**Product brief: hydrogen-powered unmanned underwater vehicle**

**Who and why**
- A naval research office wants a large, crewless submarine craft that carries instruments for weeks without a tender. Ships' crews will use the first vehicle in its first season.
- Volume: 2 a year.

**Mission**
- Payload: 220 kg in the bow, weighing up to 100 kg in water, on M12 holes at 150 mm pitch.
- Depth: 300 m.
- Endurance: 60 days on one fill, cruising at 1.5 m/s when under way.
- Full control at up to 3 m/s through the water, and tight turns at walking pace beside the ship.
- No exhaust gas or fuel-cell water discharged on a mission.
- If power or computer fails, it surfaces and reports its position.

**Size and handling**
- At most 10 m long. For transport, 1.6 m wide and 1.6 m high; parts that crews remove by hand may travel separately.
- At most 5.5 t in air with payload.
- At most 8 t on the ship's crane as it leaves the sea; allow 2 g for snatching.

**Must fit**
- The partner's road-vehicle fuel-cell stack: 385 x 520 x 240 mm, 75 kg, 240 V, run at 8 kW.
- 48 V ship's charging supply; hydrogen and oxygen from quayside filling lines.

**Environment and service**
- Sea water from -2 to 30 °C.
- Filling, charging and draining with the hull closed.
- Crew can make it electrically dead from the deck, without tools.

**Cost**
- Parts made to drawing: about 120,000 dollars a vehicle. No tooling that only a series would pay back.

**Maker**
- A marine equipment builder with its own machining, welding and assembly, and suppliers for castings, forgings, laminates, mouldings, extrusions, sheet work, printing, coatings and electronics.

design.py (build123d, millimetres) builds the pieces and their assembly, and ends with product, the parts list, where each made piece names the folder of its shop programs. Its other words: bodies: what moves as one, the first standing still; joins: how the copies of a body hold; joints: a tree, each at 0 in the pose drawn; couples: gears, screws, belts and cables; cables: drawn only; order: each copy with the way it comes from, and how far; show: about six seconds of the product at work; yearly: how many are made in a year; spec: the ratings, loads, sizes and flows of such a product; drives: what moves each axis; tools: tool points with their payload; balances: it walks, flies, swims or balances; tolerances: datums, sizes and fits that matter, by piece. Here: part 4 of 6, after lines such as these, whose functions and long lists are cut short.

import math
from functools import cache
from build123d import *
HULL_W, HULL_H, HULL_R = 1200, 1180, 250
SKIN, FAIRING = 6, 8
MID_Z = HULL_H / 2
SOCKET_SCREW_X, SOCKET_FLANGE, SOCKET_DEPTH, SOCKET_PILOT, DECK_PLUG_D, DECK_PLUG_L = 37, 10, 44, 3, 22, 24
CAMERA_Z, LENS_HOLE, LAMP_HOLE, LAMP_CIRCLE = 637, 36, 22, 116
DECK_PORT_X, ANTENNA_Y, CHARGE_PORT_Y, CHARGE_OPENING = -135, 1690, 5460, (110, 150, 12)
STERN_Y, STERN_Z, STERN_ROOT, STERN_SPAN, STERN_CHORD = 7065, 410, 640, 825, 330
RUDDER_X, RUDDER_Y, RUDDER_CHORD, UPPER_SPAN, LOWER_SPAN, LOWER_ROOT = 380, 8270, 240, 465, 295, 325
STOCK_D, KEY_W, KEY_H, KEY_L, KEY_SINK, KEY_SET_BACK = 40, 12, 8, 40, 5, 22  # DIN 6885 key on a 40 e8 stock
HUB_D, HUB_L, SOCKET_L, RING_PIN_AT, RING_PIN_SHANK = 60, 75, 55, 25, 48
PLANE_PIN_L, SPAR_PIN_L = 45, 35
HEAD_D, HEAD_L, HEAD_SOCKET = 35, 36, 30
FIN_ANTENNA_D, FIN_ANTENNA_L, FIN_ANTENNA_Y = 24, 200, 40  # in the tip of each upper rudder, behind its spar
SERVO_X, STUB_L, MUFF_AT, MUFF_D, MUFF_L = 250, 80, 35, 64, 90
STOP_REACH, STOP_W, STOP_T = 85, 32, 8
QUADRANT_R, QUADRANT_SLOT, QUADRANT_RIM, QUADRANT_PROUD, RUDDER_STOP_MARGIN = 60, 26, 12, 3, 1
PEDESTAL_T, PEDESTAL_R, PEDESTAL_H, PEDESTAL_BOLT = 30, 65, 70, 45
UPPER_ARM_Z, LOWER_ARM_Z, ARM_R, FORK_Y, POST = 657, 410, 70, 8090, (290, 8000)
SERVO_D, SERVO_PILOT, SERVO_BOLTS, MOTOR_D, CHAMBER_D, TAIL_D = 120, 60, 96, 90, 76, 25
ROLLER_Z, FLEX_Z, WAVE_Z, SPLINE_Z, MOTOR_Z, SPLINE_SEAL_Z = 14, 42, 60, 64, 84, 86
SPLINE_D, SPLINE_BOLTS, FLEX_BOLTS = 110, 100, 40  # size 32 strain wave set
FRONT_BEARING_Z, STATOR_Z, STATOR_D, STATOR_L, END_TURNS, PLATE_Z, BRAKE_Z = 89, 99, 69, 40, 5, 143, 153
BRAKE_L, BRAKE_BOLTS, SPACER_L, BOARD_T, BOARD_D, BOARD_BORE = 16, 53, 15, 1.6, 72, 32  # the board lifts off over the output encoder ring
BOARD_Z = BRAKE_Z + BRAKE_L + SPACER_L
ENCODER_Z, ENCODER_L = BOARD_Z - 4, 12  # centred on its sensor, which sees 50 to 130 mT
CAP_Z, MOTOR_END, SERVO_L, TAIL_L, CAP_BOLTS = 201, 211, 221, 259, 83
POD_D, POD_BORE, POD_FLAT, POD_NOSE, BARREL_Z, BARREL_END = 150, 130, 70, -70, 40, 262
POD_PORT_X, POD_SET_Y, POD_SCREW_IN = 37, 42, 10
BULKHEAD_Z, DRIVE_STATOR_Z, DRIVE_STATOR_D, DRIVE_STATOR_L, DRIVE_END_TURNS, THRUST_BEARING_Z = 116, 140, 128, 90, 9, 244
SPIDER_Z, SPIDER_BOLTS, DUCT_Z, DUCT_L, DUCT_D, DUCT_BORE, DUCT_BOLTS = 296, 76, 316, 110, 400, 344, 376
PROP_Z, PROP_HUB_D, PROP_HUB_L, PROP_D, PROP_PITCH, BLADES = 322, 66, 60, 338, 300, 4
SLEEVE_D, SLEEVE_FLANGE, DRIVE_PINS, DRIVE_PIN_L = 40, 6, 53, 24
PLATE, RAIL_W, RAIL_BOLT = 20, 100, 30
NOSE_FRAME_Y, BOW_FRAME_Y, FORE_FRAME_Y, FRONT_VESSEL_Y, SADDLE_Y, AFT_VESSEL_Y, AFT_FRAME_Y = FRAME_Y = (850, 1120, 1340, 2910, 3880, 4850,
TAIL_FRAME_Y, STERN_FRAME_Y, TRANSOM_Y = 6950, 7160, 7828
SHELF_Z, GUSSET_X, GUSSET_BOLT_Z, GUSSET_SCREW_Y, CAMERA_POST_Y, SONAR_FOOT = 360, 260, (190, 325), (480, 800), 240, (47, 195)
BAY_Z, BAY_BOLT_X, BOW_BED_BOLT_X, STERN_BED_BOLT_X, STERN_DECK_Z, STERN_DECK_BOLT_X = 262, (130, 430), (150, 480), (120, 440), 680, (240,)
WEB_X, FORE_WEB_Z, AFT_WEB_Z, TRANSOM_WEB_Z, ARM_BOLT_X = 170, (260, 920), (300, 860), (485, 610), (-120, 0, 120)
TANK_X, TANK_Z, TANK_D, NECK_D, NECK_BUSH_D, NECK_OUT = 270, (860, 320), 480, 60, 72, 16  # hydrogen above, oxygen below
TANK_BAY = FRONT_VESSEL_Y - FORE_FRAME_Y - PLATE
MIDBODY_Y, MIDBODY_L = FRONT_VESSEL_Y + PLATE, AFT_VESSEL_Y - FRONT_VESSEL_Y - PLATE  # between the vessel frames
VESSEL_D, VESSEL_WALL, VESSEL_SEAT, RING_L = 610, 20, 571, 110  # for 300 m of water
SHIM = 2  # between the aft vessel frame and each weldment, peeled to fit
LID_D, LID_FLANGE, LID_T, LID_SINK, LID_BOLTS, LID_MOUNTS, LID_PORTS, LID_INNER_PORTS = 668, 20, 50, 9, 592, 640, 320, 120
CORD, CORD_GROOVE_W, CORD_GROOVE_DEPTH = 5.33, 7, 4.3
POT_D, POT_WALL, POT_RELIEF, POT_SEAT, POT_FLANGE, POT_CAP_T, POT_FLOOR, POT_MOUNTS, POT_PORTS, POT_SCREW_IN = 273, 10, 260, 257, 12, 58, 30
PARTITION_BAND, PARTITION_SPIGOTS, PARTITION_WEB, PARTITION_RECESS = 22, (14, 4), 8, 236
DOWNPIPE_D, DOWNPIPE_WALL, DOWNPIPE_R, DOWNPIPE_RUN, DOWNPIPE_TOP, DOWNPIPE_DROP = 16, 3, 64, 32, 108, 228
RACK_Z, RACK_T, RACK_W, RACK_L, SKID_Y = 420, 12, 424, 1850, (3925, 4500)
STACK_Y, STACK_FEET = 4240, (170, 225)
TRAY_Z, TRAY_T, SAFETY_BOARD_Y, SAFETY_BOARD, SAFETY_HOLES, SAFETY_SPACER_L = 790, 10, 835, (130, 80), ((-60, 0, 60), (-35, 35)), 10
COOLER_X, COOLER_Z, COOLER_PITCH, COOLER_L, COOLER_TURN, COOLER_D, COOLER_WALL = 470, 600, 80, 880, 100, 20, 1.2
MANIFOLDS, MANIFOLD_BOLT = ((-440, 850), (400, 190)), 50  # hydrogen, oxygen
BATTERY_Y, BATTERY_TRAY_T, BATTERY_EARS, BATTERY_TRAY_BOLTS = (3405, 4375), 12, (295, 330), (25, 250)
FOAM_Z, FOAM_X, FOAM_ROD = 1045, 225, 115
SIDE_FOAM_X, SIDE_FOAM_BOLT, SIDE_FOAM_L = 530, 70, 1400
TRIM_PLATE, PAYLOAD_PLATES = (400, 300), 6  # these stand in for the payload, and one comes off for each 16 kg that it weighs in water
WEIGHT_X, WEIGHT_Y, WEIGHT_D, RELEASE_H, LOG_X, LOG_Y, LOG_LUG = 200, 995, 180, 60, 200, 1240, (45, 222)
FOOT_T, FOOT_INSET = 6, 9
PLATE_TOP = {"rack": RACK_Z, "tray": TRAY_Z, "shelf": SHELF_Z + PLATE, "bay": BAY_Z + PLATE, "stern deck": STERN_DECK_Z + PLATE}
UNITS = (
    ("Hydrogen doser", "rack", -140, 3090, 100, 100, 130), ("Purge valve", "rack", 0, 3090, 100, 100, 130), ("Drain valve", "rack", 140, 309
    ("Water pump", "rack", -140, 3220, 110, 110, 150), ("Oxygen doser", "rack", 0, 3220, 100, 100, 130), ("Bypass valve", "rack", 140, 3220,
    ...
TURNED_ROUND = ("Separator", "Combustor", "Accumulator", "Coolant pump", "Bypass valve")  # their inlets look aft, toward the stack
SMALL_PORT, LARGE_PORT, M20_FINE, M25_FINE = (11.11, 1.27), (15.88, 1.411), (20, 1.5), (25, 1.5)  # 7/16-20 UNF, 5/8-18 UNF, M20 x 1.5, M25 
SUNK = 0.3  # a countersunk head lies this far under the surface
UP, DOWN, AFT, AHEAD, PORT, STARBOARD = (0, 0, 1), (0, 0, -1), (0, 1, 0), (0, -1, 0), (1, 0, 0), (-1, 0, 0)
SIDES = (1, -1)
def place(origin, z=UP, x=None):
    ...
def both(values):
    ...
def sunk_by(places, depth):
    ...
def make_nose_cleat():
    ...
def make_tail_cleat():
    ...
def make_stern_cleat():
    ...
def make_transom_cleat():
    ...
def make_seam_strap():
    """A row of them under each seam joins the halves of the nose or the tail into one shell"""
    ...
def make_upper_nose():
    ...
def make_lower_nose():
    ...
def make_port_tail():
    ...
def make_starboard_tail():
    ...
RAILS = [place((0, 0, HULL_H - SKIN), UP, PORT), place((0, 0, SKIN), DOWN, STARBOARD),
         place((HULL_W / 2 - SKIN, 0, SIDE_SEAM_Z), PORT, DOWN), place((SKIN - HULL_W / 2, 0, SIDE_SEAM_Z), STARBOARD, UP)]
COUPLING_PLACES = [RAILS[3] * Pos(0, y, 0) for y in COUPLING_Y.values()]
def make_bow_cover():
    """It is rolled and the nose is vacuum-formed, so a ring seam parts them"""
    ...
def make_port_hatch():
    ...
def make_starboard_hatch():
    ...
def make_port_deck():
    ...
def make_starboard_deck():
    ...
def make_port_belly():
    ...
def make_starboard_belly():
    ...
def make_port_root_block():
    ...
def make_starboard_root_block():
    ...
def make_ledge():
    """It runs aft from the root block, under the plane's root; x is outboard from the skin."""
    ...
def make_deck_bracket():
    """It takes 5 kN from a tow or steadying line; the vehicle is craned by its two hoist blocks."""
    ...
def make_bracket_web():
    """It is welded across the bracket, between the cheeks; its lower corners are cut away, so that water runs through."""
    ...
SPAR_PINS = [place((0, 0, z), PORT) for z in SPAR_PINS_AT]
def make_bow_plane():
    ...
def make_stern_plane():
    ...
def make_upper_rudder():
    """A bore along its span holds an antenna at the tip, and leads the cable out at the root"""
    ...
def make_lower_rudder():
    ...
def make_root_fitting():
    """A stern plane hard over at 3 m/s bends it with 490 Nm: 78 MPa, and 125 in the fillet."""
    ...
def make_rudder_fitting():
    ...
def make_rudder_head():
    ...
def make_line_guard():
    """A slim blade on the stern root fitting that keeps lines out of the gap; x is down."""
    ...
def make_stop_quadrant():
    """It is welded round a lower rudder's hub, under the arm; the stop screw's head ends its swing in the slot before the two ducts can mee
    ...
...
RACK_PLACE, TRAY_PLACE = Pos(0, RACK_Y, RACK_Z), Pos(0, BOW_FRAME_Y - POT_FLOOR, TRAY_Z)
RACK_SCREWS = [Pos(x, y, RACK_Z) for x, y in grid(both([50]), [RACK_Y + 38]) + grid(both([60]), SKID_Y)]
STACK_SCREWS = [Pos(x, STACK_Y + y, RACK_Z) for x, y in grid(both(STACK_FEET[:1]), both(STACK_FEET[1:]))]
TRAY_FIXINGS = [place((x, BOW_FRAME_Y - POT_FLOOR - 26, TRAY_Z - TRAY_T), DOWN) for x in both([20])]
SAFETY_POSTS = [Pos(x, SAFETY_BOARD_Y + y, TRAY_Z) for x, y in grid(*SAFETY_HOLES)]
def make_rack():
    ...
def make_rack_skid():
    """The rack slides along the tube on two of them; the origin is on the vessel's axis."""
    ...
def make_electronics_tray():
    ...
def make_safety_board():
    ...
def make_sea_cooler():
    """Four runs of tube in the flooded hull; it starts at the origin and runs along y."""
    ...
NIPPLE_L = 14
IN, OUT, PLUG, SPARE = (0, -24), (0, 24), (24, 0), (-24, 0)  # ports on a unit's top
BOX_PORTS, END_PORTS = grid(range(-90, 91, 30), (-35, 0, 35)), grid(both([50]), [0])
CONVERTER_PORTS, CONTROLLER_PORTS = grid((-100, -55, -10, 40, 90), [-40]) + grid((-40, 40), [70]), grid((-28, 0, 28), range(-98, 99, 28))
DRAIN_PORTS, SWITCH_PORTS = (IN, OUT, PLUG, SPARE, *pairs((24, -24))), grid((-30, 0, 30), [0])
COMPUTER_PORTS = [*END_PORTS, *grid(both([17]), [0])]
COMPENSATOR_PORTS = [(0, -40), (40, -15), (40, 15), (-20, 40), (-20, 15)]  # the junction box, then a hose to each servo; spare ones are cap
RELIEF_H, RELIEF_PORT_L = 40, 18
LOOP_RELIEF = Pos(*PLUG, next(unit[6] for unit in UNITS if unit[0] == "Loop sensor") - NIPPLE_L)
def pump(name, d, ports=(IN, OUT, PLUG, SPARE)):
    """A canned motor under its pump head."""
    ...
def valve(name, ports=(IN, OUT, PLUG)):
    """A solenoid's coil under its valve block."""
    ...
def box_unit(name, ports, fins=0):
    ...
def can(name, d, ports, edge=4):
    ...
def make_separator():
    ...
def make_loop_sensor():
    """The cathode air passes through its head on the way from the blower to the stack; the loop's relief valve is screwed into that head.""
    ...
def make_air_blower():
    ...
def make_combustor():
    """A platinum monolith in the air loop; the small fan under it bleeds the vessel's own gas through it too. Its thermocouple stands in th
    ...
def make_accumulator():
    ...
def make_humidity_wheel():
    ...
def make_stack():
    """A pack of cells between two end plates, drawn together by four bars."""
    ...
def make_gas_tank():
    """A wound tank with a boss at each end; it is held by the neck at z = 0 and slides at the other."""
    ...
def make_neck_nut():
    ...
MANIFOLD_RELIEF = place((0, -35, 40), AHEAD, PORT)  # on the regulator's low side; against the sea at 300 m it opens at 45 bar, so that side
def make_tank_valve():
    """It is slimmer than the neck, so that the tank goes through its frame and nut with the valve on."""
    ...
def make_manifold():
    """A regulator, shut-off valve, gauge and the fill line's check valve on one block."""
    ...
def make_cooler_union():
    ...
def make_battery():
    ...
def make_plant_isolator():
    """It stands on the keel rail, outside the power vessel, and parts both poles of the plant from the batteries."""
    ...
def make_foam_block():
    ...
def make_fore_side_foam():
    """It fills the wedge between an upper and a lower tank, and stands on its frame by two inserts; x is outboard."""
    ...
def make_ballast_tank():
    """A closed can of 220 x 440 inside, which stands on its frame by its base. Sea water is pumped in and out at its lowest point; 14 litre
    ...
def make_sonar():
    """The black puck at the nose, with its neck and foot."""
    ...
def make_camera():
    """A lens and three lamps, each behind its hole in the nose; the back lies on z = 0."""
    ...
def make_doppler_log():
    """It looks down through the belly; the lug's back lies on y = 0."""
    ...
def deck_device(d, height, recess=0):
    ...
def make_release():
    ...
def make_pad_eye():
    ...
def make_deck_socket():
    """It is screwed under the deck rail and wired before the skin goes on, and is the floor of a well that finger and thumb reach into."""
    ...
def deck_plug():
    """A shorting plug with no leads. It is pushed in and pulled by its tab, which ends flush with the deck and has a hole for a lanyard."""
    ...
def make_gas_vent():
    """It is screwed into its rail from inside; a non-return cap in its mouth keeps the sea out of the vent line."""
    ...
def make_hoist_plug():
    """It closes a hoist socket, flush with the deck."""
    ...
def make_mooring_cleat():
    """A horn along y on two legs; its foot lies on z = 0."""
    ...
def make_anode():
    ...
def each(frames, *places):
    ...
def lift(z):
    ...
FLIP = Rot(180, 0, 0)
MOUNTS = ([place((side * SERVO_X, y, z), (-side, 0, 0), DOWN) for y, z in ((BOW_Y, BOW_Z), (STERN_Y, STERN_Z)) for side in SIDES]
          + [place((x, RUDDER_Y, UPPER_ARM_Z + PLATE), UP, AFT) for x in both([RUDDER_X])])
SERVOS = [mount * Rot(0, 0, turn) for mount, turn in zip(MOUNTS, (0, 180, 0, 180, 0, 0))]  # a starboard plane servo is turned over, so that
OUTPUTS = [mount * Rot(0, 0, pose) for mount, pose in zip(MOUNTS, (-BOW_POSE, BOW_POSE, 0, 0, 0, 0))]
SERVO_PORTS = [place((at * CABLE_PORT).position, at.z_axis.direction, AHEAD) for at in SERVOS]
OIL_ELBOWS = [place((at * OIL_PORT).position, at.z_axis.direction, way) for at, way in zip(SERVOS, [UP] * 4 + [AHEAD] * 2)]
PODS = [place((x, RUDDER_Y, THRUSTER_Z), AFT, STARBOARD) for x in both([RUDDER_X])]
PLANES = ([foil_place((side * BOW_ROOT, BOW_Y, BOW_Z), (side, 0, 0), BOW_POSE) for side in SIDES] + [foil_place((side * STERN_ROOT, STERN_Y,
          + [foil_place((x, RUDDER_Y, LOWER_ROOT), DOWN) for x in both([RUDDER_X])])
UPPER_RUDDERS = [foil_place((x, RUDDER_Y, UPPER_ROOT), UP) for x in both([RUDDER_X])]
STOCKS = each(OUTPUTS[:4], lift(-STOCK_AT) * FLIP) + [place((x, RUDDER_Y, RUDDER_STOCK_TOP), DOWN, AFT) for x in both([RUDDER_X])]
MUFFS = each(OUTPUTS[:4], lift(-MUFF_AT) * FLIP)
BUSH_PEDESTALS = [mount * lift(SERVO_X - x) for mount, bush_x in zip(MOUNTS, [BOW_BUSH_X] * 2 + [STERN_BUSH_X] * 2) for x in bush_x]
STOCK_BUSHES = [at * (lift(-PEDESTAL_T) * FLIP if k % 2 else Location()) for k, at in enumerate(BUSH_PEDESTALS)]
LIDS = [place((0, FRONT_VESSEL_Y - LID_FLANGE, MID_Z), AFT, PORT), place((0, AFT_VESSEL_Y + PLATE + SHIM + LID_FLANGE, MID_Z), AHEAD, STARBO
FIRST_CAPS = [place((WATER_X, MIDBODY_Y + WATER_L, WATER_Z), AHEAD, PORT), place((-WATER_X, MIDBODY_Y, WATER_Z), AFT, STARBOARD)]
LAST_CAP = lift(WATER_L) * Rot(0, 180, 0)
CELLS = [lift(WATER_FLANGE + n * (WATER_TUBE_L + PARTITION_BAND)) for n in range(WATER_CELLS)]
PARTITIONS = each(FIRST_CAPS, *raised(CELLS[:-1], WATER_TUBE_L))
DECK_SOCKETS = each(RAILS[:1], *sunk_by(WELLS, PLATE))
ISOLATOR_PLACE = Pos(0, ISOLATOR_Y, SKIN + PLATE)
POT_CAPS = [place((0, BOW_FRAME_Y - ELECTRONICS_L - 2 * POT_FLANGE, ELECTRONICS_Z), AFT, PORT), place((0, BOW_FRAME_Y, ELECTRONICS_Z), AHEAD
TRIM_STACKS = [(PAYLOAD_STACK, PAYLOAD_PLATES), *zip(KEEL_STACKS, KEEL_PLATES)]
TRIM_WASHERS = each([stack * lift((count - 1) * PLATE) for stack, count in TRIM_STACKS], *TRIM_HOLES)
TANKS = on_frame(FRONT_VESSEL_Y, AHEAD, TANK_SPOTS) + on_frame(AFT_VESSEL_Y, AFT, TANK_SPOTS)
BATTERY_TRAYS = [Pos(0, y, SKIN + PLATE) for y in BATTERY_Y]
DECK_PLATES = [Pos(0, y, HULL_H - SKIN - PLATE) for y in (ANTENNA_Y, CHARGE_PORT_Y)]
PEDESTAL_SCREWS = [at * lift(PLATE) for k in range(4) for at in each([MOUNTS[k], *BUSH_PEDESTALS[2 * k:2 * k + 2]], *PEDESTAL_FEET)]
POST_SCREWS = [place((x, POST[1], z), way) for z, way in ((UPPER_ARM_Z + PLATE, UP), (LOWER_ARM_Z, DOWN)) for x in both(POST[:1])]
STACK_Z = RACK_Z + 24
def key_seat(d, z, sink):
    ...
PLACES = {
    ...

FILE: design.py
    "Fin antenna": each(UPPER_RUDDERS, Pos(0, FIN_ANTENNA_Y, UPPER_SPAN - FIN_ANTENNA_L)),
    "Plane pin": each(PLANES[:4], *sunk_by(SPAR_PINS, PLANE_PIN_L / 2)), "Spar pin": each(PLANES[4:] + UPPER_RUDDERS, *sunk_by(SPAR_PINS, SPAR_PIN_L / 2)),
    "Ring pin": each(PLANES, place((0, HUB_D / 2, RING_PIN_AT - HUB_L), AFT, UP)),
    "Head pin": each(UPPER_RUDDERS, place((-HEAD_D / 2, 0, HEAD_SOCKET / 2 - HEAD_L), PORT)),
    "Line guard": [place((side * (STERN_ROOT - HUB_L + 3), STERN_Y, STERN_Z), (side, 0, 0), DOWN) for side in SIDES],
    "Bow stock": STOCKS[:2], "Stern stock": STOCKS[2:4], "Rudder stock": STOCKS[4:],
    "Stock key": each(STOCKS, key_seat(STOCK_D, KEY_SET_BACK, KEY_SINK)),
    "Muff": MUFFS,
    "Muff screw": each(MUFFS, *[place((-STOCK_D / 2 - 3 - 8, 0, z), STARBOARD) for z in MUFF_SCREW_Z]),
    "Stop arm": each(MUFFS, lift((MUFF_L - STOP_T) / 2)),
    "Servo pedestal": MOUNTS[:4], "Bush pedestal": BUSH_PEDESTALS,
    "Stock bush": STOCK_BUSHES, "Bush circlip": each(STOCK_BUSHES, lift(-PEDESTAL_T - 2)),
    "Pedestal screw": PEDESTAL_SCREWS,
    "Plane mount screw": each(SERVOS[:4], *raised(MOUNT_PLACES, -PEDESTAL_T)),
    "Rudder mount screw": each(SERVOS[4:], *raised(MOUNT_PLACES, SUNK - PLATE)),
    "Upper arm": [lift(UPPER_ARM_Z)], "Lower arm": [lift(LOWER_ARM_Z)],
    "Stop screw": raised(STOP_SCREWS, LOWER_ARM_Z), "Stop quadrant": each(PLANES[4:], lift(-HUB_L - QUADRANT_PROUD)),
    "Arm post": [Pos(x, POST[1], LOWER_ARM_Z + PLATE) for x in both(POST[:1])],
    "Rudder bush": [Pos(x, RUDDER_Y, LOWER_ARM_Z + PLATE) for x in both([RUDDER_X])],

    **dict.fromkeys(("Gear housing", "Motor housing", "Bearing plate", "Rotor shaft"), SERVOS),
    "Blind cap": SERVOS[:4], "Servo cap": SERVOS[4:],
    "Plane shaft": OUTPUTS[:4], "Output shaft": OUTPUTS[4:],
    "Output key": each(OUTPUTS, key_seat(STOCK_D, KEY_SET_BACK - STUB_L, KEY_SINK)),
    "Output seal": each(SERVOS, lift(-3)),
    **dict.fromkeys(("Roller inner ring", "Roller outer ring"), each(SERVOS, lift(ROLLER_Z))),
    "Output circlip": each(SERVOS, lift(ROLLER_Z - 1.75)),
    "Roller circlip": each(SERVOS, lift(ROLLER_Z + 10)),
    "Flexspline": each(OUTPUTS, lift(FLEX_Z)),
    "Flexspline screw": each(OUTPUTS, *raised(FLEX_PLACES, FLEX_Z + 5)),
    "Circular spline": each(SERVOS, lift(SPLINE_Z)),
    "Spline O-ring": each(SERVOS, lift(SPLINE_SEAL_Z + 1.05)),
    "Spline screw": each(SERVOS, *raised(SPLINE_PLACES, MOTOR_Z + 10)),
    "Wave generator": each(SERVOS, lift(WAVE_Z)),
    "Wave set screw": each(SERVOS, *raised(WAVE_SCREWS, WAVE_Z)),
    **dict.fromkeys(("Front rotor bearing inner", "Front rotor bearing outer"), each(SERVOS, lift(FRONT_BEARING_Z))),
    **dict.fromkeys(("Rear rotor bearing inner", "Rear rotor bearing outer"), each(SERVOS, lift(PLATE_Z))),
    **dict.fromkeys(("Tail bearing inner", "Tail bearing outer"), each(SERVOS, lift(CAP_Z))),
    "Servo stator": each(SERVOS, lift(STATOR_Z)),
    "Servo rotor": each(SERVOS, lift(STATOR_Z + 3)),
    "Plate circlip": each(SERVOS, lift(BRAKE_Z)),
    "Rotor spring": each(SERVOS, lift(PLATE_Z + 7)),
    "Brake magnet": each(SERVOS, lift(BRAKE_Z)),
    "Brake disc": each(SERVOS, lift(BRAKE_Z + 1.5)),
    "Output encoder ring": each(SERVOS, lift(ENCODER_Z)),
    "Board spacer": each(SERVOS, *raised(BRAKE_PLACES, BRAKE_Z + BRAKE_L)),
    "Servo board": each(SERVOS, lift(BOARD_Z)),
    "Board screw": each(SERVOS, *raised(BRAKE_PLACES, BOARD_Z + BOARD_T)),
    "Cap O-ring": each(SERVOS, lift(CAP_Z + 4.7)),
    "Tail seal": each(SERVOS[4:], lift(SERVO_L - 7)),
    "Cap screw": each(SERVOS, *raised(CAP_PLACES, SERVO_L)),
    "Servo connector": SERVO_PORTS, "Servo plug": each(SERVO_PORTS, lift(SOCKET_H)),
    "Servo oil plug": each(SERVOS, BLEED_PORT), "Oil elbow": OIL_ELBOWS,

    **dict.fromkeys(("Thruster nose", "Thruster barrel", "Thruster bulkhead", "Thruster cone", "Propeller shaft", "Propeller sleeve", "Spider", "Duct"), PODS),
    "Port propeller": PODS[:1], "Starboard propeller": PODS[1:],
    "Pod set screw": each(PODS, *POD_SET_SCREWS),
    "Pod screw": each(PODS, *sunk_by(POD_SCREWS, SUNK)),
    "Pod O-ring": each(PODS, lift(BARREL_Z + 23), lift(BARREL_END - 23)),
    "Thruster connector": [pod * place((side * POD_PORT_X, 0, POD_NOSE), DOWN) for pod, side in zip(PODS, SIDES)],
    "Thruster oil plug": [pod * place((-side * POD_PORT_X, 0, POD_NOSE), DOWN) for pod, side in zip(PODS, SIDES)],
    "Thruster driver": each(PODS, lift(BARREL_Z + 2)),
    "Driver screw": each(PODS, *sunk_by(DRIVER_FEET + ENCODER_FEET, -4)),
    "Encoder head": each(PODS, lift(BULKHEAD_Z)),
    "Shaft encoder ring": each(PODS, lift(BULKHEAD_Z - 9)),
    "Bulkhead circlip": each(PODS, lift(BULKHEAD_Z - 2.5)),
    **dict.fromkeys(("Shaft bearing inner", "Shaft bearing outer"), each(PODS, lift(BULKHEAD_Z + 3))),
    **dict.fromkeys(("Thrust bearing inner", "Thrust bearing outer"), each(PODS, lift(THRUST_BEARING_Z))),
    "Bearing retainer": PODS, "Retainer screw": each(PODS, *raised(RETAINER_PLACES, RETAINER_Z)),
    "Thrust shaft circlip": each(PODS, lift(THRUST_BEARING_Z + 32)),
    "Thruster stator": each(PODS, lift(DRIVE_STATOR_Z)),
    "Thruster rotor": each(PODS, lift(DRIVE_STATOR_Z + 8)),
    "Shaft seal": each(PODS, lift(DUCT_Z - 18)),
    "Spider screw": each(PODS, *raised(SPIDER_PLACES, PLATE)),
    "Duct screw": each(PODS, *raised(DUCT_PLACES, -PLATE)),
    "Propeller key": each(PODS, key_seat(25, PROP_Z + PROP_HUB_L / 2, 4)),
    "Drive pin": each(PODS, *DRIVE_PIN_PLACES),
    "Propeller washer": each(PODS, lift(PROP_Z + PROP_HUB_L)),
    "Propeller nut": each(PODS, lift(PROP_Z + PROP_HUB_L + 3)),

    **{name: [Pos(0, y, 0)] for name, y in (("Nose frame", NOSE_FRAME_Y), ("Bow frame", BOW_FRAME_Y), ("Fore frame", FORE_FRAME_Y), ("Saddle frame", SADDLE_Y), ("Aft frame", AFT_FRAME_Y),
                                            ("Tail frame", TAIL_FRAME_Y), ("Stern frame", STERN_FRAME_Y), ("Transom", TRANSOM_Y), ("Camera post", CAMERA_POST_Y))},
    "Vessel frame": [Pos(0, y, 0) for y in (FRONT_VESSEL_Y, AFT_VESSEL_Y)],
    "Deck rail": RAILS[:1], "Keel rail": RAILS[1:2], "Side rail": RAILS[2:3], "Service rail": RAILS[3:],
    "Hydrogen coupling": COUPLING_PLACES[:1], "Oxygen coupling": COUPLING_PLACES[1:2], "Water coupling": COUPLING_PLACES[2:],
    "Rail screw": each(RAILS, *sunk_by(RAIL_FRAME_HOLES, SUNK)),
    "Frame bolt": FRAME_BOLTS + SHELF_SCREWS + CAMERA_POST_SCREWS + POST_SCREWS + AFT_WATER_BOLTS,
    "Heavy bolt": PAD_BOLTS,
    "Tank bolt": ELECTRONICS_BOLTS + FRONT_WATER_BOLTS,
    "Mount shim": sunk_by(AFT_WATER_BOLTS, PLATE + SHIM) + VESSEL_TAPS[8:],
    "Payload shelf": [SHELF_PLACE], "Bay plate": [BAY_PLACE], "Bow bed": [BOW_BED_PLACE], "Stern bed": [STERN_BED_PLACE], "Stern deck": [STERN_DECK_PLACE],
    "Gusset": [Pos(x, NOSE_FRAME_Y, 0) for x in both([GUSSET_X])],
    "Fore web": [Pos(x, AFT_FRAME_Y + PLATE, 0) for x in both([WEB_X])],
    "Aft web": [Pos(x, STERN_FRAME_Y + PLATE, 0) for x in both([WEB_X])],
    "Lifting pad": PAD_PLACES,
    "Deck plate": DECK_PLATES,
    "Deck plate screw": [Pos(0, 0, HULL_H - SKIN - PLATE - RACK_T) * at * FLIP for at in DECK_PLATE_SCREWS] + each(DECK_PLATES, *DECK_DEVICE_SCREWS),
    "Antenna": each(DECK_PLATES[:1], Pos(DECK_PORT_X, 0, 0)), "Charging port": each(DECK_PLATES[1:], Pos(DECK_PORT_X, 0, 0)),
    "Deck socket": DECK_SOCKETS, "Socket screw": each(DECK_SOCKETS, *raised(SOCKET_SCREWS, PLATE - SUNK)),
    "Arming plug": each(DECK_SOCKETS[:1], lift(SOCKET_PILOT)), "Main plug": each(DECK_SOCKETS[1:2], lift(SOCKET_PILOT)),
    "Emergency plug": each(DECK_SOCKETS[2:], lift(SOCKET_PILOT)),
    "Gas vent": [rail_ * at * lift(-PLATE) * FLIP for rail_, at in zip(RAILS, GAS_VENTS)],
    "Plant isolator": [ISOLATOR_PLACE], "Isolator screw": each([ISOLATOR_PLACE], *raised(ISOLATOR_SCREWS, 10)),
    "Anode": ANODE_PLACES, "Anode screw": sunk_by(ANODE_PLACES, -10),
    "Lug screw": sunk_by(SONAR_SCREWS + LOG_BOLTS + MANIFOLD_BOLTS, -10),
    "Device screw": CAMERA_SCREWS + RELEASE_SCREWS,
    "Camera": [place((0, CAMERA_POST_Y, CAMERA_Z), AHEAD, UP)],
    "Doppler log": [Pos(LOG_X, BOW_FRAME_Y + PLATE, 0)],
    "Release": [Pos(x, WEIGHT_Y, BAY_Z) for x in both([WEIGHT_X])],
    "Drop weight": [Pos(x, WEIGHT_Y, 2) for x in both([WEIGHT_X])],
    "Foam block": [place((x, y + PLATE + 0.5, FOAM_Z), AFT, PORT) for y in (FRONT_VESSEL_Y, SADDLE_Y) for x in both([FOAM_X])],
    "Foam rod": sunk_by(on_frame(FRONT_VESSEL_Y, AHEAD, FOAM_ROD_SPOTS), -20),
    "Foam nut": across_bay(FRONT_VESSEL_Y, AFT_VESSEL_Y, FOAM_ROD_SPOTS),
    "Fore side foam": [place((side * SIDE_FOAM_X, FORE_FRAME_Y + PLATE, MID_Z), AFT, (side, 0, 0)) for side in SIDES],
    "Ballast tank": [place((x, y, z), AHEAD, STARBOARD) for y, spots in BALLAST_SPOTS for x, z in spots],
    "Trim plate": [stack * lift(k * PLATE) for stack, count in TRIM_STACKS for k in range(count)],
    "Trim washer": TRIM_WASHERS, "Payload bolt": each(TRIM_WASHERS[:2], lift(2.5)), "Short keel bolt": each(TRIM_WASHERS[2:4], lift(2.5)), "Keel bolt": each(TRIM_WASHERS[4:], lift(2.5)),
    "Payload nut": each(TRIM_WASHERS[:2], lift(-(PAYLOAD_PLATES + 1) * PLATE) * FLIP),
    "Battery tray": BATTERY_TRAYS, "Battery": each(BATTERY_TRAYS, lift(BATTERY_TRAY_T)),
    "Tray screw": each(BATTERY_TRAYS, *raised(TRAY_SCREWS, BATTERY_TRAY_T - SUNK)),
    "Battery screw": each(BATTERY_TRAYS, *raised(BATTERY_SCREWS, BATTERY_TRAY_T + 8)),

    "Hydrogen tank": TANKS[::2], "Oxygen tank": TANKS[1::2],
    "Neck nut": each(TANKS, lift(-PLATE) * FLIP),
    "Tank valve": each(TANKS, lift(-PLATE - NECK_OUT) * FLIP),
    "Neck bush": each(TANKS, lift(TANK_BAY) * FLIP),
    "Manifold": on_frame(SADDLE_Y, AHEAD, MANIFOLDS), "Gas relief": each(on_frame(SADDLE_Y, AHEAD, MANIFOLDS), MANIFOLD_RELIEF),
    "Cooler union": on_frame(FRONT_VESSEL_Y, AFT, COOLER_SPOTS),
    "Sea cooler": [Pos(COOLER_X, MIDBODY_Y + 10, COOLER_Z)],
    "Front lid": LIDS[:1], "Aft lid": LIDS[1:], "Vessel ring": each(LIDS, lift(LID_FLANGE)), "Vessel tube": each(LIDS[:1], lift(LID_FLANGE + RING_L)),
    "Lid screw": each(LIDS, *sunk_by(LID_SCREWS, LID_SINK)), "Lid bolt": each(LIDS, *LID_MOUNT_PLACES),
    "Lid O-ring": each(LIDS, *[lift(z + CORD_GROOVE_W / 2) for z in LID_GROOVE_Z]),
    "Lid penetrator": each(LIDS[:1], *LID_PORT_PLACES) + each(LIDS[1:], LID_INNER_PLACES[0]),
    "Vent plug": each([LIDS[1], POT_CAPS[0]], FLIP),
    "Tank cap": POT_CAPS[:1], "Connector cap": POT_CAPS[1:], "Water cap": each(FIRST_CAPS, Location(), LAST_CAP),
    "Water bulkhead": PARTITIONS, "Downpipe": each(PARTITIONS, Pos(0, DOWNPIPE_TOP, PARTITION_END - PARTITION_WEB)),
    "Water tube": each(FIRST_CAPS, *CELLS), "Electronics tube": each(POT_CAPS[:1], lift(POT_FLANGE)),
    "Tube screw": each(POT_CAPS, *sunk_by(POT_SCREWS, SUNK)),
    "Tube O-ring": each(POT_CAPS, *[lift(z + CORD_GROOVE_W / 2) for z in POT_GROOVE_Z]),
    "Water inlet": each(FIRST_CAPS, UPPER_PORT), "Water union": each(FIRST_CAPS, LOWER_PORT), "Air vent": each(FIRST_CAPS, LAST_CAP * UPPER_PORT), "Water plug": each(FIRST_CAPS, LAST_CAP * LOWER_PORT),
    "Power connector": each(POT_CAPS[1:], *CONNECTOR_PLACES[:2]), "Bulkhead connector": each(POT_CAPS[1:], *CONNECTOR_PLACES[2:]),
    "Rack": [RACK_PLACE], "Rack skid": [Pos(0, y, MID_Z) for y in SKID_Y],
    "Rack angle": [RACK_PLACE * lift(-RACK_T) * Rot(0, 180, 0)],
    "Rack angle screw": each(LIDS[:1], *sunk_by(RACK_ANGLE_SCREWS, -RACK_ANGLE[1])) + RACK_SCREWS[:2],
    "Skid screw": RACK_SCREWS[2:],
    "Stack": [Pos(0, STACK_Y, STACK_Z)], "Stack isolator": STACK_SCREWS, "Stack screw": raised(STACK_SCREWS, STACK_Z + 6 - RACK_Z),
    "Electronics tray": [TRAY_PLACE], "Tray angle": [TRAY_PLACE * Rot(0, 0, 180)],
    "Tray angle screw": each(POT_CAPS[1:], *sunk_by(TRAY_ANGLE_SCREWS, -TRAY_ANGLE[1])) + TRAY_FIXINGS,
    "Safety board": [Pos(0, SAFETY_BOARD_Y, TRAY_Z + SAFETY_SPACER_L)], "Safety spacer": SAFETY_POSTS, "Safety screw": raised(SAFETY_POSTS, SAFETY_SPACER_L + BOARD_T),
    **{name: [Pos(x, y, PLATE_TOP[plate]) * Rot(0, 0, 180 * (name in TURNED_ROUND)) for other, plate, x, y, *_ in UNITS if other == name] for name, *_ in UNITS},
    "Loop relief": [Pos(x, y, PLATE_TOP[plate]) * LOOP_RELIEF for name, plate, x, y, *_ in UNITS if name == "Loop sensor"],
    "Foot screw": [at for plate in PLATE_TOP for at in raised(unit_screws(plate), FOOT_T)],
}


def copies(name, piece):
    return [at * piece for at in PLACES[name]]


if __name__ == "__main__":
    assembly = Compound(children=[
        *copies("Upper nose", make_upper_nose()),  # Upper nose
        *copies("Lower nose", make_lower_nose()),  # Lower nose
        *copies("Port tail", make_port_tail()),  # Port tail
        *copies("Starboard tail", make_starboard_tail()),  # Starboard tail
        *copies("Bow cover", make_bow_cover()),  # Bow cover
        *copies("Port hatch", make_port_hatch()),  # Port hatch
        *copies("Starboard hatch", make_starboard_hatch()),  # Starboard hatch
        *copies("Port deck", make_port_deck()),  # Port deck
        *copies("Starboard deck", make_starboard_deck()),  # Starboard deck
        *copies("Port belly", make_port_belly()),  # Port belly
        *copies("Starboard belly", make_starboard_belly()),  # Starboard belly
        *copies("Port root block", make_port_root_block()),  # Port root block
        *copies("Starboard root block", make_starboard_root_block()),  # Starboard root block
        *copies("Sonar", make_sonar()),  # Sonar
        *copies("Nose cleat", make_nose_cleat()),  # Nose cleat
        *copies("Tail cleat", make_tail_cleat()),  # Tail cleat
        *copies("Stern cleat", make_stern_cleat()),  # Stern cleat
        *copies("Transom cleat", make_transom_cleat()),  # Transom cleat
        *copies("Seam strap", make_seam_strap()),  # Seam strap
        *copies("Skin screw", flush_screw(6, 20)),  # Skin screw
        *copies("Fairing screw", flush_screw(6, 16)),  # Fairing screw
        *copies("Cleat screw", cap_screw(8, 20)),  # Cleat screw
        *copies("Ledge", make_ledge()),  # Ledge

        *copies("Root screw", cap_screw(6, 40)),  # Root screw
        *copies("Deck bracket", make_deck_bracket()),  # Deck bracket
        *copies("Bracket web", make_bracket_web()),  # Bracket web
        *copies("Bracket screw", cap_screw(16, 40)),  # Bracket screw
        *copies("Bracket pin", hex_bolt(16, 110)),  # Bracket pin
        *copies("Bracket nut", lock_nut(16, 14.8, 19.6)),  # Bracket nut
        *copies("Pad eye", make_pad_eye()),  # Pad eye
        *copies("Crown post", make_crown_post()),  # Crown post
        *copies("Shoulder post", make_shoulder_post()),  # Shoulder post
        *copies("Hoist block", make_hoist_block()),  # Hoist block
        *copies("Hoist bolt", cap_screw(16, 80)),  # Hoist bolt
        *copies("Hoist plug", make_hoist_plug()),  # Hoist plug
        *copies("Mooring cleat", make_mooring_cleat()),  # Mooring cleat
        *copies("Mooring screw", cap_screw(10, 50)),  # Mooring screw
        *copies("Bow plane", make_bow_plane()),  # Bow plane
        *copies("Stern plane", make_stern_plane()),  # Stern plane
        *copies("Lower rudder", make_lower_rudder()),  # Lower rudder
        *copies("Upper rudder", make_upper_rudder()),  # Upper rudder
        *copies("Fin antenna", ring(0, FIN_ANTENNA_D - 0.3, FIN_ANTENNA_L, 0.5)),  # Fin antenna
        *copies("Root fitting", make_root_fitting()),  # Root fitting
        *copies("Rudder fitting", make_rudder_fitting()),  # Rudder fitting
        *copies("Rudder head", make_rudder_head()),  # Rudder head
        *copies("Plane pin", dowel(8, PLANE_PIN_L)),  # Plane pin
        *copies("Spar pin", dowel(8, SPAR_PIN_L)),  # Spar pin
        *copies("Ring pin", make_ring_pin()),  # Ring pin
        *copies("Head pin", dowel(6, HEAD_D)),  # Head pin
        *copies("Line guard", make_line_guard()),  # Line guard
        *copies("Bow stock", make_bow_stock()),  # Bow stock
        *copies("Stern stock", make_stern_stock()),  # Stern stock
        *copies("Rudder stock", make_rudder_stock()),  # Rudder stock
        *copies("Stock key", key(KEY_W, KEY_H, KEY_L)),  # Stock key
        *copies("Muff", make_muff()),  # Muff
        *copies("Muff screw", set_screw(8, 8)),  # Muff screw
        *copies("Stop arm", make_stop_arm()),  # Stop arm
        *copies("Servo pedestal", make_servo_pedestal()),  # Servo pedestal
        *copies("Bush pedestal", make_bush_pedestal()),  # Bush pedestal
        *copies("Stock bush", make_stock_bush()),  # Stock bush
        *copies("Bush circlip", circlip(47, 58, 2)),  # Bush circlip
        *copies("Pedestal screw", cap_screw(10, 35)),  # Pedestal screw
        *copies("Plane mount screw", cap_screw(8, 45)),  # Plane mount screw
        *copies("Rudder mount screw", flush_screw(8, 35)),  # Rudder mount screw
        *copies("Upper arm", make_upper_arm()),  # Upper arm
        *copies("Lower arm", make_lower_arm()),  # Lower arm
        *copies("Stop screw", cap_screw(16, 25)),  # Stop screw
        *copies("Stop quadrant", make_stop_quadrant()),  # Stop quadrant
        *copies("Arm post", make_arm_post()),  # Arm post
        *copies("Rudder bush", make_rudder_bush()),  # Rudder bush
        *copies("Gear housing", make_gear_housing()),  # Gear housing
        *copies("Motor housing", make_motor_housing()),  # Motor housing
        *copies("Bearing plate", make_bearing_plate()),  # Bearing plate
        *copies("Servo cap", make_servo_cap()),  # Servo cap
        *copies("Blind cap", make_blind_cap()),  # Blind cap
        *copies("Rotor shaft", make_rotor_shaft()),  # Rotor shaft
        *copies("Output shaft", make_output_shaft()),  # Output shaft
        *copies("Plane shaft", make_plane_shaft()),  # Plane shaft
        *copies("Output key", key(KEY_W, KEY_H, KEY_L)),  # Output key
        *copies("Output seal", lip_seal(40, 55, 7)),  # Output seal
        *copies("Roller inner ring", inner_ring(40, 65, 10)),  # Roller inner ring
        *copies("Roller outer ring", outer_ring(40, 65, 10)),  # Roller outer ring
        *copies("Output circlip", circlip(37.5, 47, 1.75)),  # Output circlip
        *copies("Roller circlip", circlip(57, 68, 2.5, 7.6)),  # Roller circlip
        *copies("Flexspline", make_flexspline()),  # Flexspline
        *copies("Flexspline screw", cap_screw(8, 16)),  # Flexspline screw
        *copies("Circular spline", make_circular_spline()),  # Circular spline
        *copies("Spline O-ring", o_ring(SPLINE_D - 0.35, 1.5)),  # Spline O-ring
        *copies("Spline screw", cap_screw(5, 40)),  # Spline screw
        *copies("Wave generator", make_wave_generator()),  # Wave generator
        *copies("Wave set screw", set_screw(4, 5)),  # Wave set screw
        *copies("Front rotor bearing inner", rotor_bearing_inner()),  # Front rotor bearing inner
        *copies("Front rotor bearing outer", rotor_bearing_outer()),  # Front rotor bearing outer
        *copies("Rear rotor bearing inner", rotor_bearing_inner()),  # Rear rotor bearing inner
        *copies("Rear rotor bearing outer", rotor_bearing_outer()),  # Rear rotor bearing outer
        *copies("Tail bearing inner", inner_ring(25, 37, 7)),  # Tail bearing inner
        *copies("Tail bearing outer", outer_ring(25, 37, 7)),  # Tail bearing outer
        *copies("Servo stator", wound_stator(43, STATOR_D, STATOR_L, END_TURNS)),  # Servo stator
        *copies("Servo rotor", ring(32, 42, STATOR_L - 6)),  # Servo rotor
        *copies("Plate circlip", circlip(68, 79, 2.5)),  # Plate circlip
        *copies("Rotor spring", make_rotor_spring()),  # Rotor spring
        *copies("Brake magnet", make_brake_magnet()),  # Brake magnet
        *copies("Brake disc", ring(30, 42, 5)),  # Brake disc
        *copies("Output encoder ring", ring(TAIL_D + 0.02, 31, ENCODER_L)),  # Output encoder ring
        *copies("Board spacer", ring(3.2, 6, SPACER_L)),  # Board spacer
        *copies("Servo board", make_servo_board()),  # Servo board
        *copies("Board screw", cap_screw(3, 40)),  # Board screw
        *copies("Cap O-ring", o_ring(72, 2.5)),  # Cap O-ring
        *copies("Tail seal", lip_seal(25, 35, 7)),  # Tail seal
        *copies("Cap screw", cap_screw(4, 16)),  # Cap screw
        *copies("Servo connector", port_fitting(SMALL_PORT[0], 14, 16, SOCKET_H, SOCKET_BOSS)),  # Servo connector
        *copies("Servo plug", make_servo_plug()),  # Servo plug
        *copies("Servo oil plug", port_fitting(SMALL_PORT[0], 12, 16, 8)),  # Servo oil plug
        *copies("Oil elbow", make_oil_elbow()),  # Oil elbow
        *copies("Thruster nose", make_thruster_nose()),  # Thruster nose
        *copies("Thruster barrel", make_thruster_barrel()),  # Thruster barrel
        *copies("Thruster bulkhead", make_thruster_bulkhead()),  # Thruster bulkhead
        *copies("Thruster cone", make_thruster_cone()),  # Thruster cone
        *copies("Propeller shaft", make_propeller_shaft()),  # Propeller shaft
        *copies("Spider", make_spider()),  # Spider
        *copies("Duct", make_duct()),  # Duct
        *copies("Port propeller", make_port_propeller()),  # Port propeller
        *copies("Starboard propeller", make_starboard_propeller()),  # Starboard propeller
        *copies("Pod set screw", set_screw(8, 10)),  # Pod set screw
        *copies("Pod screw", flush_screw(6, 16)),  # Pod screw
        *copies("Pod O-ring", o_ring(125, 3)),  # Pod O-ring
        *copies("Thruster connector", make_thruster_connector()),  # Thruster connector
        *copies("Thruster oil plug", port_fitting(M20_FINE[0], 15, 27, 8)),  # Thruster oil plug
        *copies("Thruster driver", make_thruster_driver()),  # Thruster driver
        *copies("Driver screw", cap_screw(4, 12)),  # Driver screw
        *copies("Encoder head", make_encoder_head()),  # Encoder head
        *copies("Shaft encoder ring", ring(25, 36, 6)),  # Shaft encoder ring
        *copies("Bulkhead circlip", circlip(120, 134, 2.5)),  # Bulkhead circlip
        *copies("Shaft bearing inner", inner_ring(25, 52, 15)),  # Shaft bearing inner
        *copies("Shaft bearing outer", outer_ring(25, 52, 15)),  # Shaft bearing outer
        *copies("Thrust bearing inner", inner_ring(30, 62, 32)),  # Thrust bearing inner
        *copies("Thrust bearing outer", outer_ring(30, 62, 32)),  # Thrust bearing outer
        *copies("Bearing retainer", make_bearing_retainer()),  # Bearing retainer
        *copies("Retainer screw", cap_screw(4, 16)),  # Retainer screw
        *copies("Thrust shaft circlip", circlip(28.6, 37, 1.5)),  # Thrust shaft circlip
        *copies("Thruster stator", wound_stator(80, DRIVE_STATOR_D, DRIVE_STATOR_L, DRIVE_END_TURNS)),  # Thruster stator
        *copies("Thruster rotor", ring(40, 78, 75)),  # Thruster rotor
        *copies("Shaft seal", lip_seal(30, 45, 18)),  # Shaft seal
        *copies("Spider screw", cap_screw(6, 30)),  # Spider screw
        *copies("Duct screw", cap_screw(6, 35)),  # Duct screw
        *copies("Propeller key", key(8, 7, 45)),  # Propeller key
        *copies("Propeller sleeve", make_propeller_sleeve()),  # Propeller sleeve
        *copies("Drive pin", dowel(6, DRIVE_PIN_L)),  # Drive pin
        *copies("Propeller washer", ring(17, 50, 3)),  # Propeller washer
        *copies("Propeller nut", lock_nut(16, 14.8, 19.6)),  # Propeller nut
        *copies("Nose frame", make_nose_frame()),  # Nose frame
        *copies("Bow frame", make_bow_frame()),  # Bow frame
        *copies("Fore frame", make_fore_frame()),  # Fore frame
        *copies("Saddle frame", make_saddle_frame()),  # Saddle frame
        *copies("Aft frame", make_aft_frame()),  # Aft frame
        *copies("Tail frame", make_tail_frame()),  # Tail frame
        *copies("Stern frame", make_stern_frame()),  # Stern frame
        *copies("Transom", make_transom()),  # Transom
        *copies("Camera post", make_camera_post()),  # Camera post
        *copies("Vessel frame", make_vessel_frame()),  # Vessel frame
        *copies("Deck rail", make_deck_rail()),  # Deck rail
        *copies("Keel rail", make_keel_rail()),  # Keel rail
        *copies("Side rail", make_side_rail()),  # Side rail
        *copies("Service rail", make_service_rail()),  # Service rail
        *copies("Hydrogen coupling", port_fitting(M20_FINE[0], PLATE + NIPPLE_L, 32, 7)),  # Hydrogen coupling
        *copies("Oxygen coupling", port_fitting(M20_FINE[0], PLATE + NIPPLE_L, 32, 7)),  # Oxygen coupling
        *copies("Water coupling", port_fitting(M20_FINE[0], PLATE + NIPPLE_L, 32, 7)),  # Water coupling
        *copies("Rail screw", flush_screw(8, 35)),  # Rail screw
        *copies("Frame bolt", cap_screw(10, 40)),  # Frame bolt
        *copies("Heavy bolt", cap_screw(12, 40)),  # Heavy bolt
        *copies("Tank bolt", cap_screw(10, 35)),  # Tank bolt
        *copies("Payload shelf", make_payload_shelf()),  # Payload shelf
        *copies("Bay plate", make_bay_plate()),  # Bay plate
        *copies("Bow bed", make_bow_bed()),  # Bow bed
        *copies("Stern bed", make_stern_bed()),  # Stern bed
        *copies("Stern deck", make_stern_deck()),  # Stern deck
        *copies("Gusset", make_gusset()),  # Gusset
        *copies("Fore web", make_fore_web()),  # Fore web
        *copies("Aft web", make_aft_web()),  # Aft web
        *copies("Lifting pad", make_lifting_pad()),  # Lifting pad
        *copies("Deck plate", make_deck_plate()),  # Deck plate
        *copies("Deck plate screw", cap_screw(8, 25)),  # Deck plate screw
        *copies("Antenna", deck_device(126, PLATE + SKIN + 2)),  # Antenna
        *copies("Charging port", deck_device(88, PLATE + SKIN, 70)),  # Charging port
        *copies("Arming plug", deck_plug()),  # Arming plug
        *copies("Main plug", deck_plug()),  # Main plug
        *copies("Emergency plug", deck_plug()),  # Emergency plug
        *copies("Deck socket", make_deck_socket()),  # Deck socket
        *copies("Socket screw", flush_screw(6, 30)),  # Socket screw
        *copies("Gas vent", make_gas_vent()),  # Gas vent
        *copies("Anode", make_anode()),  # Anode
        *copies("Anode screw", cap_screw(8, 25)),  # Anode screw
        *copies("Lug screw", cap_screw(8, 25)),  # Lug screw
        *copies("Device screw", cap_screw(8, 30)),  # Device screw
        *copies("Camera", make_camera()),  # Camera
        *copies("Doppler log", make_doppler_log()),  # Doppler log
        *copies("Release", make_release()),  # Release
        *copies("Drop weight", make_drop_weight()),  # Drop weight
        *copies("Foam block", make_foam_block()),  # Foam block
        *copies("Foam rod", threaded_rod(12, 2000)),  # Foam rod
        *copies("Foam nut", lock_nut(12, 10.8, 14.4)),  # Foam nut
        *copies("Ballast tank", make_ballast_tank()),  # Ballast tank
        *copies("Trim plate", make_trim_plate()),  # Trim plate
        *copies("Trim washer", ring(13, 24, 2.5)),  # Trim washer
        *copies("Payload bolt", cap_screw(12, 160)),  # Payload bolt
        *copies("Payload nut", lock_nut(12, 10.8, 14.4)),  # Payload nut
        *copies("Keel bolt", cap_screw(12, 80)),  # Keel bolt
        *copies("Short keel bolt", cap_screw(12, 60)),  # Short keel bolt
        *copies("Fore side foam", make_fore_side_foam()),  # Fore side foam
        *copies("Battery tray", make_battery_tray()),  # Battery tray
        *copies("Battery", make_battery()),  # Battery
        *copies("Tray screw", flush_screw(8, 25)),  # Tray screw
        *copies("Battery screw", cap_screw(8, 20)),  # Battery screw
        *copies("Plant isolator", make_plant_isolator()),  # Plant isolator
        *copies("Isolator screw", cap_screw(8, 25)),  # Isolator screw
        *copies("Hydrogen tank", make_gas_tank()),  # Hydrogen tank
        *copies("Oxygen tank", make_gas_tank()),  # Oxygen tank
        *copies("Neck nut", make_neck_nut()),  # Neck nut
        *copies("Tank valve", make_tank_valve()),  # Tank valve
        *copies("Neck bush", make_neck_bush()),  # Neck bush
        *copies("Manifold", make_manifold()),  # Manifold
        *copies("Gas relief", port_fitting(LARGE_PORT[0], 16, 24, RELIEF_H, (10, NIPPLE_L))),  # Gas relief
        *copies("Cooler union", make_cooler_union()),  # Cooler union
        *copies("Sea cooler", make_sea_cooler()),  # Sea cooler
        *copies("Front lid", make_front_lid()),  # Front lid
        *copies("Aft lid", make_aft_lid()),  # Aft lid
        *copies("Vessel tube", make_vessel_tube()),  # Vessel tube
        *copies("Vessel ring", make_vessel_ring()),  # Vessel ring
        *copies("Lid bolt", cap_screw(10, 40)),  # Lid bolt
        *copies("Lid screw", cap_screw(8, 25)),  # Lid screw
        *copies("Lid O-ring", o_ring(VESSEL_SEAT - CORD_GROOVE_DEPTH - CORD, CORD)),  # Lid O-ring
        *copies("Lid penetrator", port_fitting(M25_FINE[0], LID_T + NIPPLE_L, 32, 34)),  # Lid penetrator
        *copies("Vent plug", port_fitting(LARGE_PORT[0], 16, 24, 12)),  # Vent plug
        *copies("Tank cap", make_tank_cap()),  # Tank cap
        *copies("Connector cap", make_connector_cap()),  # Connector cap
        *copies("Water tube", make_water_tube()),  # Water tube
        *copies("Water cap", make_water_cap()),  # Water cap
        *copies("Water bulkhead", make_water_bulkhead()),  # Water bulkhead
        *copies("Downpipe", make_downpipe()),  # Downpipe
        *copies("Mount shim", ring(10.5, 26, SHIM)),  # Mount shim
        *copies("Electronics tube", make_electronics_tube()),  # Electronics tube
        *copies("Tube screw", flush_screw(6, 20)),  # Tube screw
        *copies("Tube O-ring", o_ring(POT_SEAT - CORD_GROOVE_DEPTH - CORD, CORD)),  # Tube O-ring
        *copies("Water inlet", port_fitting(LARGE_PORT[0], 16, 24, 20, (10, NIPPLE_L))),  # Water inlet
        *copies("Water union", port_fitting(LARGE_PORT[0], 16, 24, 20, (10, NIPPLE_L))),  # Water union
        *copies("Air vent", port_fitting(LARGE_PORT[0], 16, 24, 20, (10, NIPPLE_L))),  # Air vent
        *copies("Water plug", port_fitting(LARGE_PORT[0], 16, 24, 8)),  # Water plug
        *copies("Power connector", port_fitting(M25_FINE[0], POT_FLOOR + 6, 32, 34)),  # Power connector
        *copies("Bulkhead connector", port_fitting(M25_FINE[0], POT_FLOOR + 6, 32, 34)),  # Bulkhead connector
        *copies("Rack", make_rack()),  # Rack
        *copies("Rack skid", make_rack_skid()),  # Rack skid
        *copies("Rack angle", make_rack_angle()),  # Rack angle
        *copies("Rack angle screw", cap_screw(8, 25)),  # Rack angle screw
        *copies("Skid screw", cap_screw(8, 30)),  # Skid screw
        *copies("Stack", make_stack()),  # Stack
        *copies("Stack isolator", ring(9, 30, 18)),  # Stack isolator
        *copies("Stack screw", cap_screw(8, 40)),  # Stack screw
        *copies("Electronics tray", make_electronics_tray()),  # Electronics tray
        *copies("Tray angle", make_tray_angle()),  # Tray angle
        *copies("Tray angle screw", cap_screw(8, 20)),  # Tray angle screw
        *copies("Safety board", make_safety_board()),  # Safety board
        *copies("Safety spacer", ring(3.2, 6, SAFETY_SPACER_L)),  # Safety spacer
        *copies("Safety screw", cap_screw(3, 20)),  # Safety screw
        *copies("Hydrogen doser", valve("Hydrogen doser")),  # Hydrogen doser
        *copies("Purge valve", valve("Purge valve")),  # Purge valve
        *copies("Drain valve", valve("Drain valve", DRAIN_PORTS)),  # Drain valve
        *copies("Water pump", pump("Water pump", 66)),  # Water pump
        *copies("Oxygen doser", valve("Oxygen doser")),  # Oxygen doser
        *copies("Bypass valve", valve("Bypass valve", (IN, OUT, PLUG, SPARE))),  # Bypass valve
        *copies("Hydrogen pump", pump("Hydrogen pump", 90)),  # Hydrogen pump
        *copies("Combustor", make_combustor()),  # Combustor
        *copies("Coolant pump", pump("Coolant pump", 90, (IN, OUT, PLUG))),  # Coolant pump
        *copies("Separator", make_separator()),  # Separator
        *copies("Air blower", make_air_blower()),  # Air blower
        *copies("Accumulator", make_accumulator()),  # Accumulator
        *copies("Air cooler", box_unit("Air cooler", (IN, OUT, PLUG, SPARE), 6)),  # Air cooler
        *copies("Humidity wheel", make_humidity_wheel()),  # Humidity wheel
        *copies("Gas sensor", box_unit("Gas sensor", (IN, OUT))),  # Gas sensor
        *copies("Loop sensor", make_loop_sensor()),  # Loop sensor
        *copies("Loop relief", port_fitting(SMALL_PORT[0], 12, 16, RELIEF_H)),  # Loop relief
        *copies("Stack converter", box_unit("Stack converter", CONVERTER_PORTS, 12)),  # Stack converter
        *copies("Plant controller", box_unit("Plant controller", CONTROLLER_PORTS)),  # Plant controller
        *copies("Contactor", can("Contactor", 64, (IN, PLUG, SPARE))),  # Contactor
        *copies("Bus converter", box_unit("Bus converter", [*END_PORTS, (0, 0)])),  # Bus converter
        *copies("Computer", box_unit("Computer", COMPUTER_PORTS, 5)),  # Computer
        *copies("Inertial unit", box_unit("Inertial unit", [(0, 0)])),  # Inertial unit
        *copies("Acoustic modem", can("Acoustic modem", 100, [(0, 0)], 10)),  # Acoustic modem
        *copies("Depth gauge", can("Depth gauge", 44, [(0, 0)])),  # Depth gauge
        *copies("Junction box", box_unit("Junction box", BOX_PORTS)),  # Junction box
        *copies("Compensator", can("Compensator", 160, COMPENSATOR_PORTS, 12)),  # Compensator
        *copies("Emergency battery", box_unit("Emergency battery", (IN, OUT, PLUG, SPARE, (0, 0), (0, -48)))),  # Emergency battery
        *copies("Dive switch", box_unit("Dive switch", SWITCH_PORTS)),  # Dive switch
        *copies("Ballast pump", pump("Ballast pump", 120)),  # Ballast pump
        *copies("Foot screw", cap_screw(6, 16)),  # Foot screw
    ])


# ================================================================ Materials and bought parts
YELLOW, BLACK, ANODISED, GREY_ANODISED, STEEL = "#e4df3a paint", "black plastic", "#1c1c1e anodised", "#74787c anodised", "stainless steel"
MADE = {
    ("ABS", YELLOW): ("Upper nose", "Lower nose", "Port tail", "Starboard tail", "Ledge", "Bow plane", "Stern plane", "Upper rudder", "Lower rudder"),
    ("aluminium 5052-H32", YELLOW): ("Bow cover", "Port hatch", "Starboard hatch", "Port deck", "Starboard deck", "Port belly", "Starboard belly"),
    ("PA12", YELLOW): ("Port root block", "Starboard root block"),
    ("PA12", BLACK): ("Port propeller", "Starboard propeller"),
    ("acetal (POM)", BLACK): ("Duct", "Stock bush", "Rudder bush", "Neck bush", "Rack skid"),
    ("stainless steel 316", STEEL): ("Nose cleat", "Tail cleat", "Stern cleat", "Transom cleat", "Deck bracket", "Root fitting", "Rudder head", "Line guard", "Bow stock", "Stern stock", "Rudder stock", "Muff", "Stop arm",
                                     "Rudder fitting", "Output shaft", "Plane shaft", "Rotor shaft", "Propeller shaft", "Propeller sleeve", "Seam strap", "Bracket web", "Stop quadrant"),
    ("aluminium 6061-T6", ANODISED): ("Gear housing", "Motor housing", "Servo cap", "Blind cap", "Thruster nose", "Thruster barrel", "Thruster cone"),
    ("aluminium 5052-H32", ANODISED): ("Spider",),
    ("aluminium 5052-H32", GREY_ANODISED): ("Upper arm", "Lower arm"),
    ("aluminium 6061-T6", GREY_ANODISED): ("Arm post",),
    ("aluminium 6061-T6", "aluminium"): ("Bearing plate", "Bearing retainer", "Thruster bulkhead", "Servo pedestal", "Bush pedestal", "Lifting pad", "Front lid", "Aft lid", "Vessel tube", "Water bulkhead", "Downpipe",
                                         "Tank cap", "Connector cap", "Water tube", "Electronics tube", "Rack angle", "Tray angle", "Vessel ring", "Water cap", "Hoist block", "Crown post", "Shoulder post"),
    ("aluminium 5052-H32", "aluminium"): ("Nose frame", "Bow frame", "Fore frame", "Vessel frame", "Saddle frame", "Aft frame", "Tail frame", "Stern frame", "Transom", "Camera post", "Payload shelf", "Bay plate",
                                          "Bow bed", "Stern bed", "Stern deck", "Gusset", "Fore web", "Aft web", "Deck plate", "Battery tray", "Rack", "Electronics tray"),
    ("aluminium 6061-T6", "light grey paint"): ("Deck rail", "Keel rail", "Side rail", "Service rail"),
    ("mild steel S235", "zinc steel"): ("Drop weight", "Trim plate"),
    ("titanium grade 2", "titanium"): ("Sea cooler",),
    ("FR4", "green plastic"): ("Servo board", "Safety board"),
}
STANDARD = {
    "ISO4762 M3x20": ("Safety screw",), "ISO4762 M3x40": ("Board screw",), "ISO4762 M4x12": ("Driver screw",), "ISO4762 M4x16": ("Cap screw", "Retainer screw"), "ISO4026 M4x5": ("Wave set screw",),
    "ISO4762 M8x16": ("Flexspline screw",), "ISO4762 M6x16": ("Foot screw",), "ISO4762 M6x30": ("Spider screw",), "ISO4762 M6x35": ("Duct screw",), "ISO4762 M6x40": ("Root screw",),
    "ISO4762 M8x20": ("Cleat screw", "Battery screw", "Tray angle screw"), "ISO4762 M8x25": ("Deck plate screw", "Anode screw", "Lug screw", "Lid screw", "Rack angle screw", "Isolator screw"),
    "ISO4762 M8x30": ("Device screw", "Skid screw"), "ISO10642 M8x35": ("Rudder mount screw", "Rail screw"), "ISO4762 M8x40": ("Stack screw",), "ISO4762 M8x45": ("Plane mount screw",),
    "ISO4762 M10x35": ("Pedestal screw", "Tank bolt"), "ISO4762 M10x40": ("Frame bolt", "Lid bolt"), "ISO4762 M10x50": ("Mooring screw",), "ISO4762 M12x40": ("Heavy bolt",),
    "ISO4762 M12x60": ("Short keel bolt",), "ISO4762 M12x80": ("Keel bolt",), "ISO4762 M12x160": ("Payload bolt",), "ISO4762 M16x25": ("Stop screw",), "ISO4762 M16x40": ("Bracket screw",), "ISO4762 M16x80": ("Hoist bolt",),
    "ISO10642 M6x16": ("Pod screw", "Fairing screw"), "ISO10642 M6x20": ("Skin screw", "Tube screw"), "ISO10642 M8x25": ("Tray screw",), "ISO4026 M8x8": ("Muff screw",), "ISO4026 M8x10": ("Pod set screw",),
    "ISO4017 M16x110": ("Bracket pin",), "ISO7040 M16": ("Bracket nut", "Propeller nut"), "ISO7040 M12": ("Foam nut", "Payload nut"), "ISO7089 M12": ("Trim washer",), "ROD M12x2000": ("Foam rod",),
    "ISO10642 M6x30": ("Socket screw",), "ISO2338 6x35": ("Head pin",), "ISO2338 6x24": ("Drive pin",), "ISO2338 8x35": ("Spar pin",), "ISO2338 8x45": ("Plane pin",),
    "BEARING 6805": ("Tail bearing inner", "Tail bearing outer"), "BEARING 6205": ("Shaft bearing inner", "Shaft bearing outer"),
    "ORING 110x1.5": ("Spline O-ring",), "ORING 72x2.5": ("Cap O-ring",), "ORING 125x3": ("Pod O-ring",), "ORING 560x5.33": ("Lid O-ring",), "ORING 247x5.33": ("Tube O-ring",),
}


def bought(name, material, finish, grams, *threads, **more):
    return {"bought": name, "material": material, "finish": finish, "grams": grams, **({"threads": list(threads)} if threads else {}), **more}


def thread(male, d, pitch, start, end, x=0, y=0):
    return {"male": male, "d": d, "pitch": pitch, "from": [x, y, start], "to": [x, y, end]}


def spot(at, point=(0, 0, 0)):
    return [round(v, 2) + 0 for v in (at * Pos(point)).position]


def port_thread(port, at, depth):
    return {"male": False, "d": port[0], "pitch": port[1], "from": spot(at), "to": spot(at, (0, 0, -depth))}


def fitting(name, grams, port, reach, finish=STEEL):
    return bought(name, "stainless steel 316", finish, grams, thread(True, *port, 0, -reach))


def clip(name, grams):
    return bought(name, "stainless spring steel 301", STEEL, grams, flexible=True)


def steel(name, grams):
    return bought(name, "steel", "steel", grams)


def cased(name, grams, finish="aluminium", *threads):
    return bought(name, "aluminium", finish, grams, *threads)


GEAR = "strain wave gear component set, high-torque size 32, 160:1, 281 Nm average"
